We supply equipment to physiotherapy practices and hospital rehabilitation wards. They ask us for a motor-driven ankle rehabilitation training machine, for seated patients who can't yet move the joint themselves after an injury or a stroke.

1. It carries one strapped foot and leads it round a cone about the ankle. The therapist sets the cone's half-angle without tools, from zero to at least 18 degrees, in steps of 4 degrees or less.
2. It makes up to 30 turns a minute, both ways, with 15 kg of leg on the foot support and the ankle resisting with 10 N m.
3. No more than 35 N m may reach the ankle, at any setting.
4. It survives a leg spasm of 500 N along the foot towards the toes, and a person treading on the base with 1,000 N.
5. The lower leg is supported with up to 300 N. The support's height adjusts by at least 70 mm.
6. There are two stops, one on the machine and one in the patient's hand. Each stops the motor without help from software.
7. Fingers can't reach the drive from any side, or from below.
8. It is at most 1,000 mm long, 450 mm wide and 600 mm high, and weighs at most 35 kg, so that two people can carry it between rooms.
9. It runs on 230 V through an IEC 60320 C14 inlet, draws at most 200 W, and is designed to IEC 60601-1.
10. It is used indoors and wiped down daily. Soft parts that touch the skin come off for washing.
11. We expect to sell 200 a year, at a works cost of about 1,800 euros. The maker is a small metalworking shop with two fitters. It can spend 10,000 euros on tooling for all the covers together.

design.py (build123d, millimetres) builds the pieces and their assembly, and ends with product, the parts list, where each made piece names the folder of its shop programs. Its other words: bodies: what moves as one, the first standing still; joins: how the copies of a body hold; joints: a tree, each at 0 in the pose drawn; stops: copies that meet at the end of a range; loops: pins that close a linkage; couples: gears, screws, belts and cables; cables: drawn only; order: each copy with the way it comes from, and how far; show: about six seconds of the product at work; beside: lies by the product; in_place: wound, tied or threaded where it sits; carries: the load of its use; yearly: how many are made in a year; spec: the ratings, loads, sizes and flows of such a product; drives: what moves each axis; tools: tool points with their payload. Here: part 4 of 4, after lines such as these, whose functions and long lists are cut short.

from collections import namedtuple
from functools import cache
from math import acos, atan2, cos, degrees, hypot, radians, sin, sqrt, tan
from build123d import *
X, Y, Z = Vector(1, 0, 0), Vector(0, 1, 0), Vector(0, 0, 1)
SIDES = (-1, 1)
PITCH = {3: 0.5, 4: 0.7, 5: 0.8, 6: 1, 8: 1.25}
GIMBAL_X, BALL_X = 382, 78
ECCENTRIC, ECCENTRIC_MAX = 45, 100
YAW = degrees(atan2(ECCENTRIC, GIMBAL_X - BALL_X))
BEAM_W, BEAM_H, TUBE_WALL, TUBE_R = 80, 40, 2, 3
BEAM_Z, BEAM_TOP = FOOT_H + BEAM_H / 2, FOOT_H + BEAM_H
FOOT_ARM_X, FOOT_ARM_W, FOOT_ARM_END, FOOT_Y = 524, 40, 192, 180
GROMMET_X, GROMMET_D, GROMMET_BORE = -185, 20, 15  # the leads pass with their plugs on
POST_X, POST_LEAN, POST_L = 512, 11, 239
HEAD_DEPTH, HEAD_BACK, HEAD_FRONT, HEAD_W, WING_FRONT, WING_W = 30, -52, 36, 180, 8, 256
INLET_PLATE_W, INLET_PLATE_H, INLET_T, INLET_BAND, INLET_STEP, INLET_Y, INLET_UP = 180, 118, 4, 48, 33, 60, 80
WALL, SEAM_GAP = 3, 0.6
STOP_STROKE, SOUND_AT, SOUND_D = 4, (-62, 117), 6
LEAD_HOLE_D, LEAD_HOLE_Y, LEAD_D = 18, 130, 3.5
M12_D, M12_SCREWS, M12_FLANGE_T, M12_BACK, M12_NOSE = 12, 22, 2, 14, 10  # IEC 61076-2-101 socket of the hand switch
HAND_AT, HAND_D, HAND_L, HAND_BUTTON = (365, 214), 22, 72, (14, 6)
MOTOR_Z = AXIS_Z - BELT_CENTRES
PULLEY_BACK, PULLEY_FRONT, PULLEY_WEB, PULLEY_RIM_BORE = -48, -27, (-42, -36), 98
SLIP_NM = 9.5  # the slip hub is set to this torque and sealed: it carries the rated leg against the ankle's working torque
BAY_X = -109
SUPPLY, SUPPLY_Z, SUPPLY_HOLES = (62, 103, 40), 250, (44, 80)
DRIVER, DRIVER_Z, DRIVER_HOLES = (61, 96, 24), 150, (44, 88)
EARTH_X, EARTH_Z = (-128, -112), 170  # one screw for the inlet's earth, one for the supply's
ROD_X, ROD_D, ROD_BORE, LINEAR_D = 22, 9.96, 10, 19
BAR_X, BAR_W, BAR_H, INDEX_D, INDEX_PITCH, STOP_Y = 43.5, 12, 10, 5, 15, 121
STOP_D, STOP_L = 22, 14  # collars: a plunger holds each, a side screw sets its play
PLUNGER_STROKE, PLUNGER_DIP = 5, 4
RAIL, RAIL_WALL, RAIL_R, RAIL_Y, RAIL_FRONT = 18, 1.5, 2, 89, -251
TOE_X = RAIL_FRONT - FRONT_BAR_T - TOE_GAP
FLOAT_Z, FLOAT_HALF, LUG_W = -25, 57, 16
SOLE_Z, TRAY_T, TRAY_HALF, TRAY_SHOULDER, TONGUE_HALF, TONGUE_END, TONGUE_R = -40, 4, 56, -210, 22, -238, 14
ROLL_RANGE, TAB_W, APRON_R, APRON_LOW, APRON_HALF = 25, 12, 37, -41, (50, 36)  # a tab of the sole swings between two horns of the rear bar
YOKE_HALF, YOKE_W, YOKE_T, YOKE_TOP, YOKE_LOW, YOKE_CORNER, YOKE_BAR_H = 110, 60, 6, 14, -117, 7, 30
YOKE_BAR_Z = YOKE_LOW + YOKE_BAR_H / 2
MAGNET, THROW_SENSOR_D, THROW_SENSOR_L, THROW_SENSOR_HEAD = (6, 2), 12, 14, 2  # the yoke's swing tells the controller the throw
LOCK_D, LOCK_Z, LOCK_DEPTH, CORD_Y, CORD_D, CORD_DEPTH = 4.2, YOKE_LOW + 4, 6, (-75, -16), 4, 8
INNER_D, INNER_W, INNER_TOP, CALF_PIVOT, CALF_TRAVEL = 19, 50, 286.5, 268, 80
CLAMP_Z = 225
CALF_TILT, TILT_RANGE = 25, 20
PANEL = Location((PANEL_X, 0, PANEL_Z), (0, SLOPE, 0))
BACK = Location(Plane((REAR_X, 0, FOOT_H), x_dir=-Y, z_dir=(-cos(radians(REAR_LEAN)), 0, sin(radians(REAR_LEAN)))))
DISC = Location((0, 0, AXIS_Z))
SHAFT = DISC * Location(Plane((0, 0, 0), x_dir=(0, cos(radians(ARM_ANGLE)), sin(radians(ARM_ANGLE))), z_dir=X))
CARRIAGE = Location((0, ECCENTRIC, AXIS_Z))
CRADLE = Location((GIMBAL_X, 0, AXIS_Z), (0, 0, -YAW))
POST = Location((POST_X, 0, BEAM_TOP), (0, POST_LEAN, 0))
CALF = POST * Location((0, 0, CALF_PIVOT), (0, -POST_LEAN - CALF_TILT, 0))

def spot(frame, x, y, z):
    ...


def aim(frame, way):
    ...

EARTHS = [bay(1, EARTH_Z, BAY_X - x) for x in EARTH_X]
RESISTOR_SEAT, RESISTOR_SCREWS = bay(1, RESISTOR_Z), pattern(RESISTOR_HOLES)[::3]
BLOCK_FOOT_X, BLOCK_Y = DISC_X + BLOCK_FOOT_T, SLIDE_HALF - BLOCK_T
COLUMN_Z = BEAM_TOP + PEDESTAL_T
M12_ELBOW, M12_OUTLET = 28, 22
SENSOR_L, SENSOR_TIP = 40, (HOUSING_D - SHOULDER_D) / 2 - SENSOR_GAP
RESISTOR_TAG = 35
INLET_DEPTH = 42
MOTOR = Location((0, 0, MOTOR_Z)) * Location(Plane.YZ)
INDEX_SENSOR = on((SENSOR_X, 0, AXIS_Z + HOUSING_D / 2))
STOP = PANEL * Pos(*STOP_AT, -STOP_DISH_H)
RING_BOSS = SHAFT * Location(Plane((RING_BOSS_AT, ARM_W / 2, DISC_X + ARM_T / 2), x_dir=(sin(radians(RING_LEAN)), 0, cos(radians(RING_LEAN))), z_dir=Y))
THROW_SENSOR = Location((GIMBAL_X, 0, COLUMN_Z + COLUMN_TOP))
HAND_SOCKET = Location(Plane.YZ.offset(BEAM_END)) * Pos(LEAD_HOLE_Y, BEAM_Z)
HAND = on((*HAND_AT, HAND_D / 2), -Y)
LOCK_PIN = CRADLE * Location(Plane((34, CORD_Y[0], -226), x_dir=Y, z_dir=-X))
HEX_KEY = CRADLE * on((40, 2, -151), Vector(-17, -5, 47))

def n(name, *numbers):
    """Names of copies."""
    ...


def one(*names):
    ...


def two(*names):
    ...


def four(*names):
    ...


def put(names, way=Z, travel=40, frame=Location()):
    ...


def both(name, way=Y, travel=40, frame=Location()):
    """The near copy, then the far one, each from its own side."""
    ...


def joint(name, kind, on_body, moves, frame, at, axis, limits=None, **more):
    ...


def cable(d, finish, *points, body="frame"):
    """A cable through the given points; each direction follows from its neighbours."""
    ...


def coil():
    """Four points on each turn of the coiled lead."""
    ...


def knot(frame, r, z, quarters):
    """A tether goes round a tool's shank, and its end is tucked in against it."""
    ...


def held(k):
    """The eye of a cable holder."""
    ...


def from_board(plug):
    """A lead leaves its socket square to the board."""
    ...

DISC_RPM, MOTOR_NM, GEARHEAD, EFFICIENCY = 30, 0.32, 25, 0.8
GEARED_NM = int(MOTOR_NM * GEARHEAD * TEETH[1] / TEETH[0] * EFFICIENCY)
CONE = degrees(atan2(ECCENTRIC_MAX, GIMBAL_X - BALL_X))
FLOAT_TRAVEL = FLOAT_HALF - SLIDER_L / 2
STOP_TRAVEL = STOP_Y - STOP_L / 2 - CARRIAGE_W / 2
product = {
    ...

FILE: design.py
    "bodies": {
        "frame": one("Beam"),
        "motor": one("Gearmotor shaft", "Small pulley", "Pulley set screw"),
        "disc": one("Main shaft", "Main bearing inner", "Rear bearing inner", "Pulley spacer", "Lock nut", "Pulley key", "Arm key", "Slip hub", "Disc", "Drive arm", "Arm set screw",
                    "End washer", "End screw", "Ring boss", "Ring pin", "Ring screw", "Guide rod", "Index bar") + n("Arm screw", 1, 2, 3, 4, 5) + four("Block screw")
                + two("Slip lining", "End block", "Guide rod washer", "Guide rod screw", "Index bar screw"),
        "pulley": one("Large pulley"),
        **{f"collar {k}": n("Stop collar", k) + n("Collar plunger", k) + n("Collar screw", k) for k in (1, 2)},
        **{f"collar pin {k}": n("Collar plunger pin", k) + n("Collar plunger knob", k) for k in (1, 2)},
        "carriage": one("Carriage", "Carriage bearing", "Carriage plate", "Index plunger", "Ball stud") + two("Carriage bearing seal") + four("Carriage screw"),
        "plunger": one("Index plunger pin"),
        "star knob": one("Star knob"),
        "yoke": one("Yoke bar", "Yaw bearing outer", "Yaw cap", "Throw magnet", "Lock pin", "Hex key") + two("Yoke plate", "Yoke screw", "Pitch bush") + four("Yoke dowel", "Yaw screw"),
        "sliders": two("Slide block", "Slide bearing", "Pivot pin", "Pitch screw") + one("Tie bar") + four("Tie screw"),
        "cradle": one("Front bar", "Rear bar", "Toe bar", "Ball socket", "Ball cap", "Ball nut", "Toe pin", "Roll screw") + n("Roll bush", 2)
                  + two("Rail", "Rail cap", "Slide rod", "Toe spacer", "Toe screw") + four("Gusset", "Rod lug", "Slide rod screw"),
        "tray": one("Tray", "Heel wall", "Heel boss", "Roll bush", "Heel pin", "Heel screw",
                    "Insole", "Heel cuff", "Cuff binding", "Instep strap", "Instep flap", "Toe wrap", "Toe flap", "Strap tail"),
        "clamp lever": one("Clamp lever"),
        "inner post": one("Inner post", "Pull stop screw", "Tilt stop screw"),
        "calf rest": one("Calf ear", "Calf stop ear", "Calf plate", "Calf washer", "Calf bolt", "Calf nut",
                         "Hook tape", "Loop tape", "Calf pad", "Pad cover", "Calf wrap", "Calf flap") + two("Friction washer"),
        "mushroom": one("Stop mushroom"),
    },
    "joins": [
        # MIG fillet welds, before the powder coat; the rod lugs are welded with gauge rods through them
        *([name, "Beam-1", "weld"] for name in two("Console arm", "Foot arm") + one("Post", "Upright", "Inlet plate", "Floor plate")),
        *([name, "Upright-1", "weld"] for name in two("Console arm") + one("Jack lug", "Head plate")),
        ["Pedestal column-1", "Pedestal plate-1", "weld"],
        *([name, bar, "weld"] for name in two("Rail") for bar in one("Front bar", "Rear bar")),
        *([f"Rod lug-{k + 1}", f"Rail-{k // 2 + 1}", "weld"] for k in range(4)),
        *([name, rail, "weld"] for name, rail in zip(four("Gusset"), n("Rail", 2, 1, 1, 2))),
        ["Heel wall-1", "Tray-1", "weld"], ["Heel boss-1", "Heel wall-1", "weld"],

        ["Calf ear-1", "Calf plate-1", "weld"], ["Calf stop ear-1", "Calf plate-1", "weld"],
        *([name, "Beam-1", "crimp"] for name in two("Beam rivet nut")),
        *([name, arm, "crimp"] for name, arm in zip(four("Foot rivet nut"), two("Console arm", "Foot arm"))),
        *([name, "Beam-1", "snap"] for name in one("Beam plug") + two("Beam grommet")),
        *([f"Rail cap-{k}", f"Rail-{k}", "press"] for k in (1, 2)),
        ["Main bearing outer-1", "Bearing housing-1", "press"],
        *([name, "Main shaft-1", "press"] for name in one("Main bearing inner", "Rear bearing inner", "Pulley key", "Arm key")),
        *([name, "Yoke bar-1", "press"] for name in one("Yaw bearing outer") + four("Yoke dowel")),
        ["Yaw bearing inner-1", "Pedestal column-1", "press"],
        *([f"Pitch bush-{k}", f"Yoke plate-{k}", "press"] for k in (1, 2)),
        ["Roll bush-1", "Tray-1", "press"], ["Roll bush-2", "Rear bar-1", "press"],
        # The knurled inserts are melted in with a hot punch
        *([f"Lug insert-{k}", f"Shell lug-{k}", "press"] for k in range(1, 5)),
        *([f"Cap insert-{k}", f"Cap boss-{k}", "press"] for k in range(1, 5)),
        # retaining compound
        ["Carriage bearing-1", "Carriage-1", "glue"], ["Throw magnet-1", "Yaw cap-1", "glue"], *([f"Slide bearing-{k}", f"Slide block-{k}", "glue"] for k in (1, 2)),
        # ABS cement
        *([name, "Front shell-1", "glue"] for name in four("Shell lug")),
        *([name, "Rear shell-1", "glue"] for name in four("Screw well")),
        *([name, "Top cap-1", "glue"] for name in four("Cap boss")),
        *([name, "Foot cover-1", "glue"] for name in two("Cover lug")),
        # The panel is sealed against spills
        ["Display seal-1", "Top cap-1", "glue"], ["Display seal-1", "Display case-1", "glue"], ["Sound membrane-1", "Top cap-1", "glue"],
        # The bootie is sewn as one. Only its strap and tail, which close round the tray, hold it there: it comes off to be washed
        *([name, "Insole-1", "sew"] for name in one("Heel cuff", "Instep strap", "Instep flap", "Toe wrap", "Toe flap")),
        ["Cuff binding-1", "Heel cuff-1", "sew"], ["Toe wrap-1", "Instep strap-1", "sew"], ["Toe flap-1", "Instep flap-1", "sew"], ["Strap tail-1", "Instep flap-1", "sew"],
        ["Instep strap-1", "Tray-1", "tie"],
        ["Hook tape-1", "Calf plate-1", "glue"], ["Loop tape-1", "Calf pad-1", "glue"],
        ["Pad cover-1", "Calf pad-1", "glue"], ["Calf wrap-1", "Pad cover-1", "sew"], ["Calf flap-1", "Pad cover-1", "sew"],
    ],
    "joints": [
        joint("disc", "hinge", "frame", "disc", DISC, (0, 0, 0), X),
        joint("slip", "hinge", "disc", "pulley", DISC, (PULLEY_WEB[0], 0, 0), X, holds_by=one("Slip lining", "Large pulley")),
        joint("motor", "hinge", "frame", "motor", MOTOR, (0, 0, 0), Z),
        joint("eccentric", "slide", "disc", "carriage", CARRIAGE, (ROD_X, 0, 0), Y, [-STOP_TRAVEL - ECCENTRIC, STOP_TRAVEL - ECCENTRIC],
              after={"plunger": PLUNGER_STROKE, "star knob": 180}, holds_by=one("Index plunger pin", "Index bar")),
        joint("plunger", "slide", "carriage", "plunger", CARRIAGE, (BAR_X, 0, 0), Z, [0, PLUNGER_STROKE], holds_by=one("Index plunger pin", "Index plunger")),
        joint("star knob", "screw", "carriage", "star knob", CARRIAGE, (BAR_X, 0, 0), -Z, [0, 360], pitch=PITCH[6]),  # its working turn; it can be screwed right out
        *(each for k, s in zip((1, 2), SIDES) for each in (
            joint(f"collar {k}", "slide", "disc", f"collar {k}", DISC, (BAR_X, s * STOP_Y, 0), -s * Y, [STOP_Y + STOP_L / 2 - BLOCK_Y, STOP_TRAVEL - s * ECCENTRIC],
                  after={f"collar pin {k}": PLUNGER_STROKE}, holds_by=n("Collar plunger pin", k) + one("Index bar")),
            joint(f"collar pin {k}", "slide", f"collar {k}", f"collar pin {k}", DISC, (BAR_X, s * STOP_Y, 0), Z, [0, PLUNGER_STROKE], holds_by=n("Collar plunger pin", k) + n("Collar plunger", k)))),
        # Yaw and pitch have no stops of their own: the ball on the slide bounds them
        joint("yaw", "hinge", "frame", "yoke", CRADLE, (0, 0, 0), Z, [YAW - CONE - 1, YAW + CONE + 1]),
        joint("pitch", "hinge", "yoke", "sliders", CRADLE, (0, 0, 0), Y, [-CONE - 1, CONE + 1]),
        joint("float", "slide", "sliders", "cradle", CRADLE, (0, 0, FLOAT_Z), X, [-FLOAT_TRAVEL, FLOAT_TRAVEL]),
        joint("roll", "hinge", "cradle", "tray", CRADLE, (0, 0, 0), X, [-ROLL_RANGE, ROLL_RANGE], holds_by="load"),  # the tray hangs like a swing, and follows the foot between its stops
        joint("clamp lever", "screw", "frame", "clamp lever", POST, (0, 0, CLAMP_Z), X, [0, 60], pitch=PITCH[8]),  # its working turn; it can be screwed right out
        joint("calf height", "slide", "frame", "inner post", POST, (0, 0, POST_L), Z, [0, CALF_TRAVEL], after={"clamp lever": 60}, holds_by=one("Clamp lever", "Inner post")),
        joint("calf tilt", "hinge", "inner post", "calf rest", CALF, (0, 0, 0), Y, [-TILT_RANGE, TILT_RANGE], holds_by=one("Friction washer", "Inner post")),
        joint("stop", "slide", "frame", "mushroom", STOP, (0, 0, 0), -Z, [0, STOP_STROKE], holds_by=one("Stop mushroom", "Stop body")),
    ],
    "loops": [{"between": ["carriage", "cradle"], "type": "ball", "at": spot(CARRIAGE, BALL_X, 0, 0), "axis": X}],
    "couples": [{"follows": "motor", "drive": "disc", "between": one("Small pulley", "Large pulley"), "belt": "Belt-1"}],
    "stops": [
        {"joint": "eccentric", "at": -STOP_TRAVEL - ECCENTRIC, "between": one("Carriage", "Stop collar")},
        {"joint": "eccentric", "at": STOP_TRAVEL - ECCENTRIC, "between": ["Carriage-1", "Stop collar-2"]},
        *({"joint": "roll", "at": s * ROLL_RANGE, "between": one("Tray", "Rear bar")} for s in SIDES),
        {"joint": "calf height", "at": 0, "between": one("Inner post", "Beam")},
        {"joint": "calf height", "at": CALF_TRAVEL, "between": one("Pull stop screw", "Post sleeve")},
        *({"joint": "calf tilt", "at": s * TILT_RANGE, "between": one("Calf stop ear", "Tilt stop screw")} for s in SIDES),
    ],
    "drives": [{"joint": "disc", "by": one("Gearmotor case", "Gearmotor shaft"), "rated": SLIP_NM, "peak": SLIP_NM, "speed": 6 * DISC_RPM, "brake": False}],
    "tools": [{"on": "Tray-1", "at": spot(CRADLE, -60, 0, SOLE_Z), "payload_kg": 15}],
    "carries": [{"on": one("Tray"), "newtons": 150}, {"on": one("Calf plate"), "newtons": 300}, {"on": one("Beam"), "newtons": 1000}],
    "beside": one("Hand switch", "Hand switch button"),
    # Rails: mains 230 V 1 A, from the fused and switched inlet to the supply; earth to its own screw on the upright, and from a second screw to the supply.
    #        24 V 8.3 A, from the supply to the controller board, fused there at 7.5 A; 5 V 0.1 A from the board's regulator.
    # Gearmotor (24 V, 5.5 A, 8 A peak): phases, and Hall sensors with encoder, each on one cable from the driver. The driver brakes into the resistor.
    # Driver: 24 V through the board's high-inrush relay; enable, speed, current limit, direction, brake, pulses and current on the signal cable.
    # Stop button and hand switch, two closed contacts each: one pair lies in series with the relay's coil (24 V), the other with the driver's enable (5 V).
    #        Either stops the motor by both ways, without the controller, which only reads them, and reads the driver's rail to find a welded contact.
    # Display (24 V 0.2 A, serial), index sensor (24 V 10 mA), throw sensor (5 V 10 mA, analogue) and hand socket: one cable each, on plugs that fit no other socket.
    "cables": [
        cable(5, "#6b4226 rubber", spot(BACK, -INLET_Y, INLET_UP + 10, -WALL - INLET_DEPTH), (-182, 64, 92), (-152, 106, 112), (-104, 110, 128), held(0) - 12 * Z, held(0), (-95, 104, SUPPLY_Z - SUPPLY[1] / 2)),
        cable(2.5, "#9ab52a rubber", spot(BACK, -INLET_Y - 8, INLET_UP + 18, -WALL - INLET_DEPTH), (-185, 72, 104), (-162, 92, 140), (-142, 88, 160), spot(EARTHS[0], 3, -3, 2)),
        cable(2.5, "#9ab52a rubber", spot(EARTHS[1], 0, 4, 2), (EARTH_X[1], 94, 182), (EARTH_X[1], 98, SUPPLY_Z - SUPPLY[1] / 2)),
        cable(5, "#b02020 rubber", (-114, 104, SUPPLY_Z + SUPPLY[1] / 2), held(1), held(1) + 10 * Z, (-136, 98, 356), (-164, 66, 356), (-168, -60, 356), (-156, -112, 356), (-130, -126, 354), *reversed(from_board("supply"))),
        cable(5, "#b02020 rubber", *from_board("driver"), (-120, -124, 242), held(2), (-120, -94, DRIVER_Z + DRIVER[1] / 2 - 9)),
        cable(4, "grey rubber", *from_board("signals"), (-100, -122, 242), held(3), (-100, -94, DRIVER_Z + DRIVER[1] / 2 - 9)),
        cable(6, "black rubber", (BAY_X - DRIVER[0] / 2, -92, 130), (-160, -90, 128), (-182, -58, 118), (-184, -28.5, MOTOR_Z)),
        cable(4, "grey rubber", (BAY_X - DRIVER[0] / 2, -92, 172), (-165, -88, 172), (-208, -30, 176), (-214, -2, 160), (-214, 0, MOTOR_Z + 22)),
        cable(3.5, "white rubber", (BAY_X - DRIVER[0] / 2, -90, 184), (-158, -84, 186), (-166, 40, 186), (-170, 84, 160), (-162, 88, 122), spot(RESISTOR_SEAT, RESISTOR_TAG, 0, 7.5)),
        cable(2, "white rubber", (-162, 88, 122), (-150, 94, 92), (-110, 92, 84), (-74, 88, 88), (-66, 88, 102), spot(RESISTOR_SEAT, -RESISTOR_TAG, 0, 7.5)),
        cable(4, "grey rubber", *from_board("display"), (-112, -118, 368), held(4) - 8 * Z, held(4), held(4) + 8 * Z, (-142, -98, 414), (-158, -74, 412), (-154, -36, 408), (-128, -2, 424), spot(PANEL, 0, 0, -HEAD_DEPTH - 14), spot(PANEL, 0, 0, -HEAD_DEPTH)),
        cable(4, "#d0b020 rubber", *from_board("stop"), (-88, -132, 345), spot(STOP, 0, 0, -80), spot(STOP, 0, 0, -WALL - 38)),
        cable(3.5, "black rubber", *from_board("index"), (-152, -116, 328), (-158, -60, 336), (-134, -14, 342), (-108, -2, 338), *(spot(INDEX_SENSOR, 0, 0, SENSOR_L - SENSOR_TIP + out) for out in (14, 0))),
        cable(3.5, "grey rubber", *from_board("throw"), (-152, -116, 284), (-180, -100, 215), (-184, -96, 100), (-184, -44, 72), (GROMMET_X + 2, -8, 68), (GROMMET_X + 2, -3, BEAM_TOP + 3), (GROMMET_X + 2, -3, 42), (-163, -5, 24),
              (-130, -5, 24), (-60, -5, 24), (330, -5, 24), (364, -3, 25), (GIMBAL_X, 0, 42), (GIMBAL_X, 0, COLUMN_Z), (GIMBAL_X, 0, COLUMN_Z + 20), spot(THROW_SENSOR, 0, 0, -THROW_SENSOR_L)),
        cable(LEAD_D, "grey rubber", *from_board("hand"), (-156, -120, 300), (-188, -106, 220), (-192, -100, 100), (-190, -40, 72), (GROMMET_X - 3, -2, 69), (GROMMET_X - 2, 3, BEAM_TOP + 3), (GROMMET_X - 2, 3, 42), (-165, 5, 22),
              (-130, 5, 22), (-60, 5, 22), (470, 5, 22), (506, 7, 25), (FOOT_ARM_X, 24, BEAM_Z), (FOOT_ARM_X, BEAM_W / 2, BEAM_Z), (FOOT_ARM_X - 2, 70, BEAM_Z), (513, 104, BEAM_Z), (514, 122, BEAM_Z),
              *(spot(HAND_SOCKET, 0, 0, -M12_BACK - out) for out in (5, 0))),
        cable(LEAD_D, "#e6e4dc rubber", *(spot(HAND_SOCKET, M12_OUTLET + out, 0, M12_ELBOW) for out in (0, 6)), (570, 172, 42), (554, 178, 57), (527, 168, 56), (496, 150, 57), (481, 146, 55), (474, 152, 38), (476, 158, 22),
              *coil(), (368, 244, 12), (HAND_AT[0], 232, HAND_D / 2), HAND.position),
        # tethers of the lock pin and the hexagon key, and the tie at the toe
        cable(CORD_D, "#e6e4dc fabric", *(spot(CRADLE, YOKE_W / 2 + u, CORD_Y[0], YOKE_BAR_Z) for u in (2 - CORD_DEPTH, 0, 3)), spot(CRADLE, YOKE_W / 2 + 9, CORD_Y[0], YOKE_BAR_Z - 22),
              spot(CRADLE, YOKE_W / 2 + 2, CORD_Y[0] + 3, -206), *knot(LOCK_PIN, LOCK_D / 2, 3.5, 5), body="yoke"),
        cable(CORD_D, "#e6e4dc fabric", *(spot(CRADLE, YOKE_W / 2 + u, CORD_Y[1], YOKE_BAR_Z) for u in (2 - CORD_DEPTH, 0, 3)), spot(CRADLE, YOKE_W / 2 + 12, -7, YOKE_BAR_Z - 20), *knot(HEX_KEY * Rot(180, 0, 0), 2.4, 5, 8), body="yoke"),
        cable(2, "#b4b878 fabric", *(spot(CRADLE, TOE_X + u, -RAIL_Y - v, w) for u, v, w in ((4, 0, -6), (18, 6, -17), (34, 8, -21), (48, 8, -27))), body="cradle"),
    ],
    "order": [
        {"put": one("Beam")},
        *both("Console arm"), *both("Foot arm"),
        put(one("Post")), put(one("Upright")), put(one("Jack lug"), -X, 90), put(one("Head plate"), frame=PANEL), put(one("Inlet plate"), frame=BACK), put(one("Floor plate"), -Z),
        put(two("Beam rivet nut")), put(four("Foot rivet nut"), -Z), put(four("Foot"), -Z), put(one("Beam plug", "Beam grommet")),
        {"put": n("Beam grommet", 2), "path": [[0, -12, 0], [60, 0, 0]]}, put(one("Hand socket"), X), put(two("Socket screw"), X),
        put(two("Cable holder"), Y), put(n("Cable holder", 3, 4, 5), -Y),
        put(one("Power supply", "Brake resistor") + two("Earth terminal"), Y), put(four("Supply screw"), -Y, 20), put(two("Resistor screw", "Earth screw"), Y),
        put(one("Motor driver") + four("Board standoff"), -Y), put(one("Controller board"), -Y), put(four("Driver screw", "Board screw"), -Y),
        {"group": "bearing unit", "steps": [  # built on the bench, under a press
            {"put": one("Bearing housing")},
            {"group": "shaft", "steps": [
                {"put": one("Main shaft")}, put(one("Main bearing outer", "Main bearing inner"), X, 90), put(one("Rear bearing outer", "Rear bearing inner"), -X), put(one("Lock nut"), -X)]},
            put(["@shaft"], X, 95), put(one("Circlip"), X, 75), put(one("Pulley spacer"), X, 75), put(one("Pulley key", "Arm key"), X, 20, SHAFT), put(one("Index sensor"))]},
        put(["@bearing unit"], -X, 160), put(four("Housing screw"), X),
        {"group": "gearmotor", "steps": [
            {"put": one("Motor plate")}, put(one("Gearmotor case", "Gearmotor shaft"), -X, 50), put(four("Motor screw"), X), put(one("Small pulley"), X), put(one("Pulley set screw"), -Y)]},
        {"put": ["@gearmotor"], "path": [[-130, 0, 0], [0, 0, 80], [-120, 0, 0]]},
        *({"put": four(name), "path": [[-100, 0, 0], [0, 0, 110], [-100, 0, 0]]} for name in ("Motor washer", "Motor plate screw")),
        put(one("Slip hub", "Large pulley") + two("Slip lining"), X, 70),
        {"put": one("Belt"), "in_place": "wound"},  # endless: slipped over the pulleys with the motor plate raised in its slots
        put(one("Jack screw")),  # tensions the belt; this and the plate's four screws are reached from the back
        put(one("Mains inlet"), travel=60, frame=BACK), put(two("Inlet screw"), frame=BACK),
        put(four("Shell standoff"), X),
        {"group": "front", "steps": [{"put": one("Front shell")}, put(four("Shell lug"), -X, 120), put(four("Lug insert"), -X)]},
        put(["@front"], X, 190), put(four("Front shell screw"), X),
        put(one("Display case", "Display glass"), frame=PANEL), put(four("Display screw"), -Z, 15, PANEL),
        {"group": "cap", "steps": [
            {"put": one("Top cap")}, put(four("Cap boss"), -Z, frame=PANEL), put(four("Cap insert"), -Z, frame=PANEL), put(one("Sound membrane"), -Z, frame=PANEL),
            put(one("Stop body", "Stop mushroom"), frame=PANEL), put(one("Stop contacts"), -Z, frame=PANEL)]},
        put(["@cap"], travel=70, frame=PANEL), put(four("Cap screw"), -Z, 15, PANEL), {"put": one("Display seal"), "in_place": "poured"},
        {"group": "rear", "steps": [{"put": one("Rear shell")}, put(four("Screw well"), X, 80)]},
        put(["@rear"], -X, 210), put(four("Well screw"), -X, 70), put(two("Back screw"), frame=BACK),
        {"group": "disc", "steps": [
            {"put": one("Disc")}, put(one("Drive arm"), X), put(n("Arm screw", 1, 2, 3, 4, 5), -X),
            put(one("Ring boss"), travel=15, frame=RING_BOSS), put(one("Ring pin"), X, 30, RING_BOSS), put(one("Ring screw"), frame=RING_BOSS),
            put(two("End block"), X), put(four("Block screw"), X, 60)]},
        put(["@disc"], X, 60), put(one("End washer"), X), put(one("End screw"), X), {"put": one("Arm set screw"), "path": [aim(SHAFT, 22 * Y), [80, 0, 0]]},
        {"group": "carriage", "steps": [{"put": one("Carriage")}, put(one("Carriage bearing") + two("Carriage bearing seal"), Y, 60)]},
        put(["@carriage"], X, 60), put(one("Guide rod"), -Y, 290), *both("Guide rod washer"), *both("Guide rod screw"),
        {"group": "bar", "steps": [
            {"put": one("Index bar")}, *both("Stop collar"), put(two("Collar screw"), X),
            *(put(n("Collar plunger", k) + n("Collar plunger pin", k) + n("Collar plunger knob", k)) for k in (1, 2))]},
        put(["@bar"], X), put(two("Index bar screw"), X), put(one("Carriage plate"), X), put(four("Carriage screw"), X),
        put(one("Index plunger", "Index plunger pin")), put(one("Star knob"), -Z), put(one("Ball stud", "Ball socket", "Ball cap"), X),
        {"group": "cover", "steps": [{"put": one("Foot cover")}, put(two("Cover lug"), -Z, 50)]},
        {"put": ["@cover"], "path": [[0, 0, 35], [8, 0, 12], [130, 0, 0]]}, put(two("Cover screw"), -X), put(one("Hand plug"), X),
        {"group": "pedestal", "steps": [{"put": one("Pedestal plate")}, put(one("Pedestal column")), put(one("Throw sensor"))]},
        put(["@pedestal"]), put(two("Pedestal screw")),
        {"group": "yoke", "steps": [
            {"put": one("Yoke bar")}, put(one("Yaw bearing outer", "Yaw bearing inner")),
            put(n("Yoke dowel", 1, 2), -Y, frame=CRADLE), put(n("Yoke dowel", 3, 4), Y, frame=CRADLE), *both("Yoke plate", frame=CRADLE),
            *both("Yoke screw", frame=CRADLE), *both("Pitch bush", -Y, frame=CRADLE)]},
        put(["@yoke"]), put(one("Yaw nut")),
        {"group": "yaw cap", "steps": [{"put": one("Yaw cap")}, put(one("Throw magnet"), -Z)]},
        put(["@yaw cap"]), put(four("Yaw screw")),
        {"group": "cradle", "steps": [
            {"put": one("Front bar")}, put(two("Rail"), X, frame=CRADLE), put(one("Rear bar"), X, frame=CRADLE), put(four("Gusset")), put(four("Rod lug"), -Z),
            put(two("Rail cap"), X, frame=CRADLE), put(n("Roll bush", 2), -X, frame=CRADLE),
            *(step for k in (1, 2) for step in (
                {"group": f"slider {k}", "steps": [{"put": n("Slide block", k)}, put(n("Slide bearing", k), X, frame=CRADLE), put(n("Slide rod", k), X, 90, CRADLE)]},
                put([f"@slider {k}"], -Z, 60))),
            put(n("Slide rod screw", 1, 2), -X, frame=CRADLE), put(n("Slide rod screw", 3, 4), X, frame=CRADLE),
            put(two("Toe spacer"), -X, frame=CRADLE), put(one("Toe bar"), -X, frame=CRADLE), put(two("Toe screw"), -X, frame=CRADLE),
            {"group": "tray", "steps": [{"put": one("Tray")}, put(one("Heel wall")), put(one("Heel boss"), X, frame=CRADLE), put(one("Roll bush"), -X, frame=CRADLE)]},
            put(["@tray"], -Z, 90), put(one("Toe pin", "Heel pin"), X, 20, CRADLE), put(one("Roll screw", "Heel screw"), X, 20, CRADLE),
            put(one("Tie bar"), -Z), put(four("Tie screw"), -Z)]},
        {"put": ["@cradle"], "path": [aim(CRADLE, 15 * X), [0, 0, 120]]},
        *both("Pivot pin", frame=CRADLE), *both("Pitch screw", frame=CRADLE),
        {"put": one("Ball nut"), "path": [aim(CRADLE, 7.4 * X), [0, 0, 40]]},
        {"group": "bootie", "steps": [
            {"put": one("Insole")}, put(one("Heel cuff")), put(one("Cuff binding")), put(one("Instep flap")), put(one("Toe flap")), put(one("Toe wrap"))]},
        put(["@bootie"], travel=110),
        *({"put": one(name), "in_place": "threaded"} for name in ("Instep strap", "Strap tail")),  # sewn to the bootie beforehand; their ends go through the slots
        {"group": "calf rest", "steps": [
            {"put": one("Calf plate")}, put(one("Calf ear", "Calf stop ear"), -Z, frame=CALF),
            {"group": "cushion", "steps": [{"put": one("Calf pad")}, put(one("Pad cover"), frame=CALF), put(one("Calf wrap"), frame=CALF), put(one("Calf flap"), Y)]},
            put(one("Hook tape", "Loop tape"), frame=CALF), put(["@cushion"], frame=CALF)]},
        {"group": "inner post", "steps": [{"put": one("Inner post")}, put(one("Post sleeve"), travel=100, frame=POST), put(one("Pull stop screw"), -Y)]},
        put(["@inner post"], travel=250, frame=POST), put(two("Sleeve screw"), -Y), put(one("Clamp lever"), X, frame=POST),
        *both("Friction washer"), put(["@calf rest"], frame=CALF), put(one("Tilt stop screw"), Y),
        put(one("Calf washer"), -Y), put(one("Calf bolt"), -Y, 80), put(one("Calf nut"), Y),
        put(one("Hand switch", "Hand switch button")), put(one("Lock pin"), -Y), put(one("Hex key"), X),
    ],
    "show": [
        {"move": {"disc": 360, "eccentric": 0}, "seconds": 2, "steady": True},
        {"move": {"plunger": PLUNGER_STROKE, "star knob": 180, "clamp lever": 60}, "seconds": 0.4},
        {"move": {"eccentric": ECCENTRIC_MAX - ECCENTRIC, "calf height": 30, "calf tilt": -8}, "seconds": 0.8},
        {"move": {"plunger": 0, "star knob": 0, "clamp lever": 0}, "seconds": 0.4},
        {"move": {"disc": 720, "roll": 12, "eccentric": ECCENTRIC_MAX - ECCENTRIC}, "seconds": 2, "steady": True},
        {"move": {"disc": 360, "roll": -12, "eccentric": ECCENTRIC_MAX - ECCENTRIC}, "seconds": 2, "steady": True},
    ],
    # The torque is a proof load for shaft, keys and disc: all that the gearmotor gives, with the slip hub locked. The force is a spasm of the leg, along the foot.
    "spec": {"grams": 29700, "volts": 230, "watts": 200, "loads": [{"joint": "disc", "newton_metres": GEARED_NM}, {"on": "Tray-1", "newtons": 500, "way": aim(CRADLE, -X), "at": spot(CRADLE, -60, 0, SOLE_Z)}]},
}
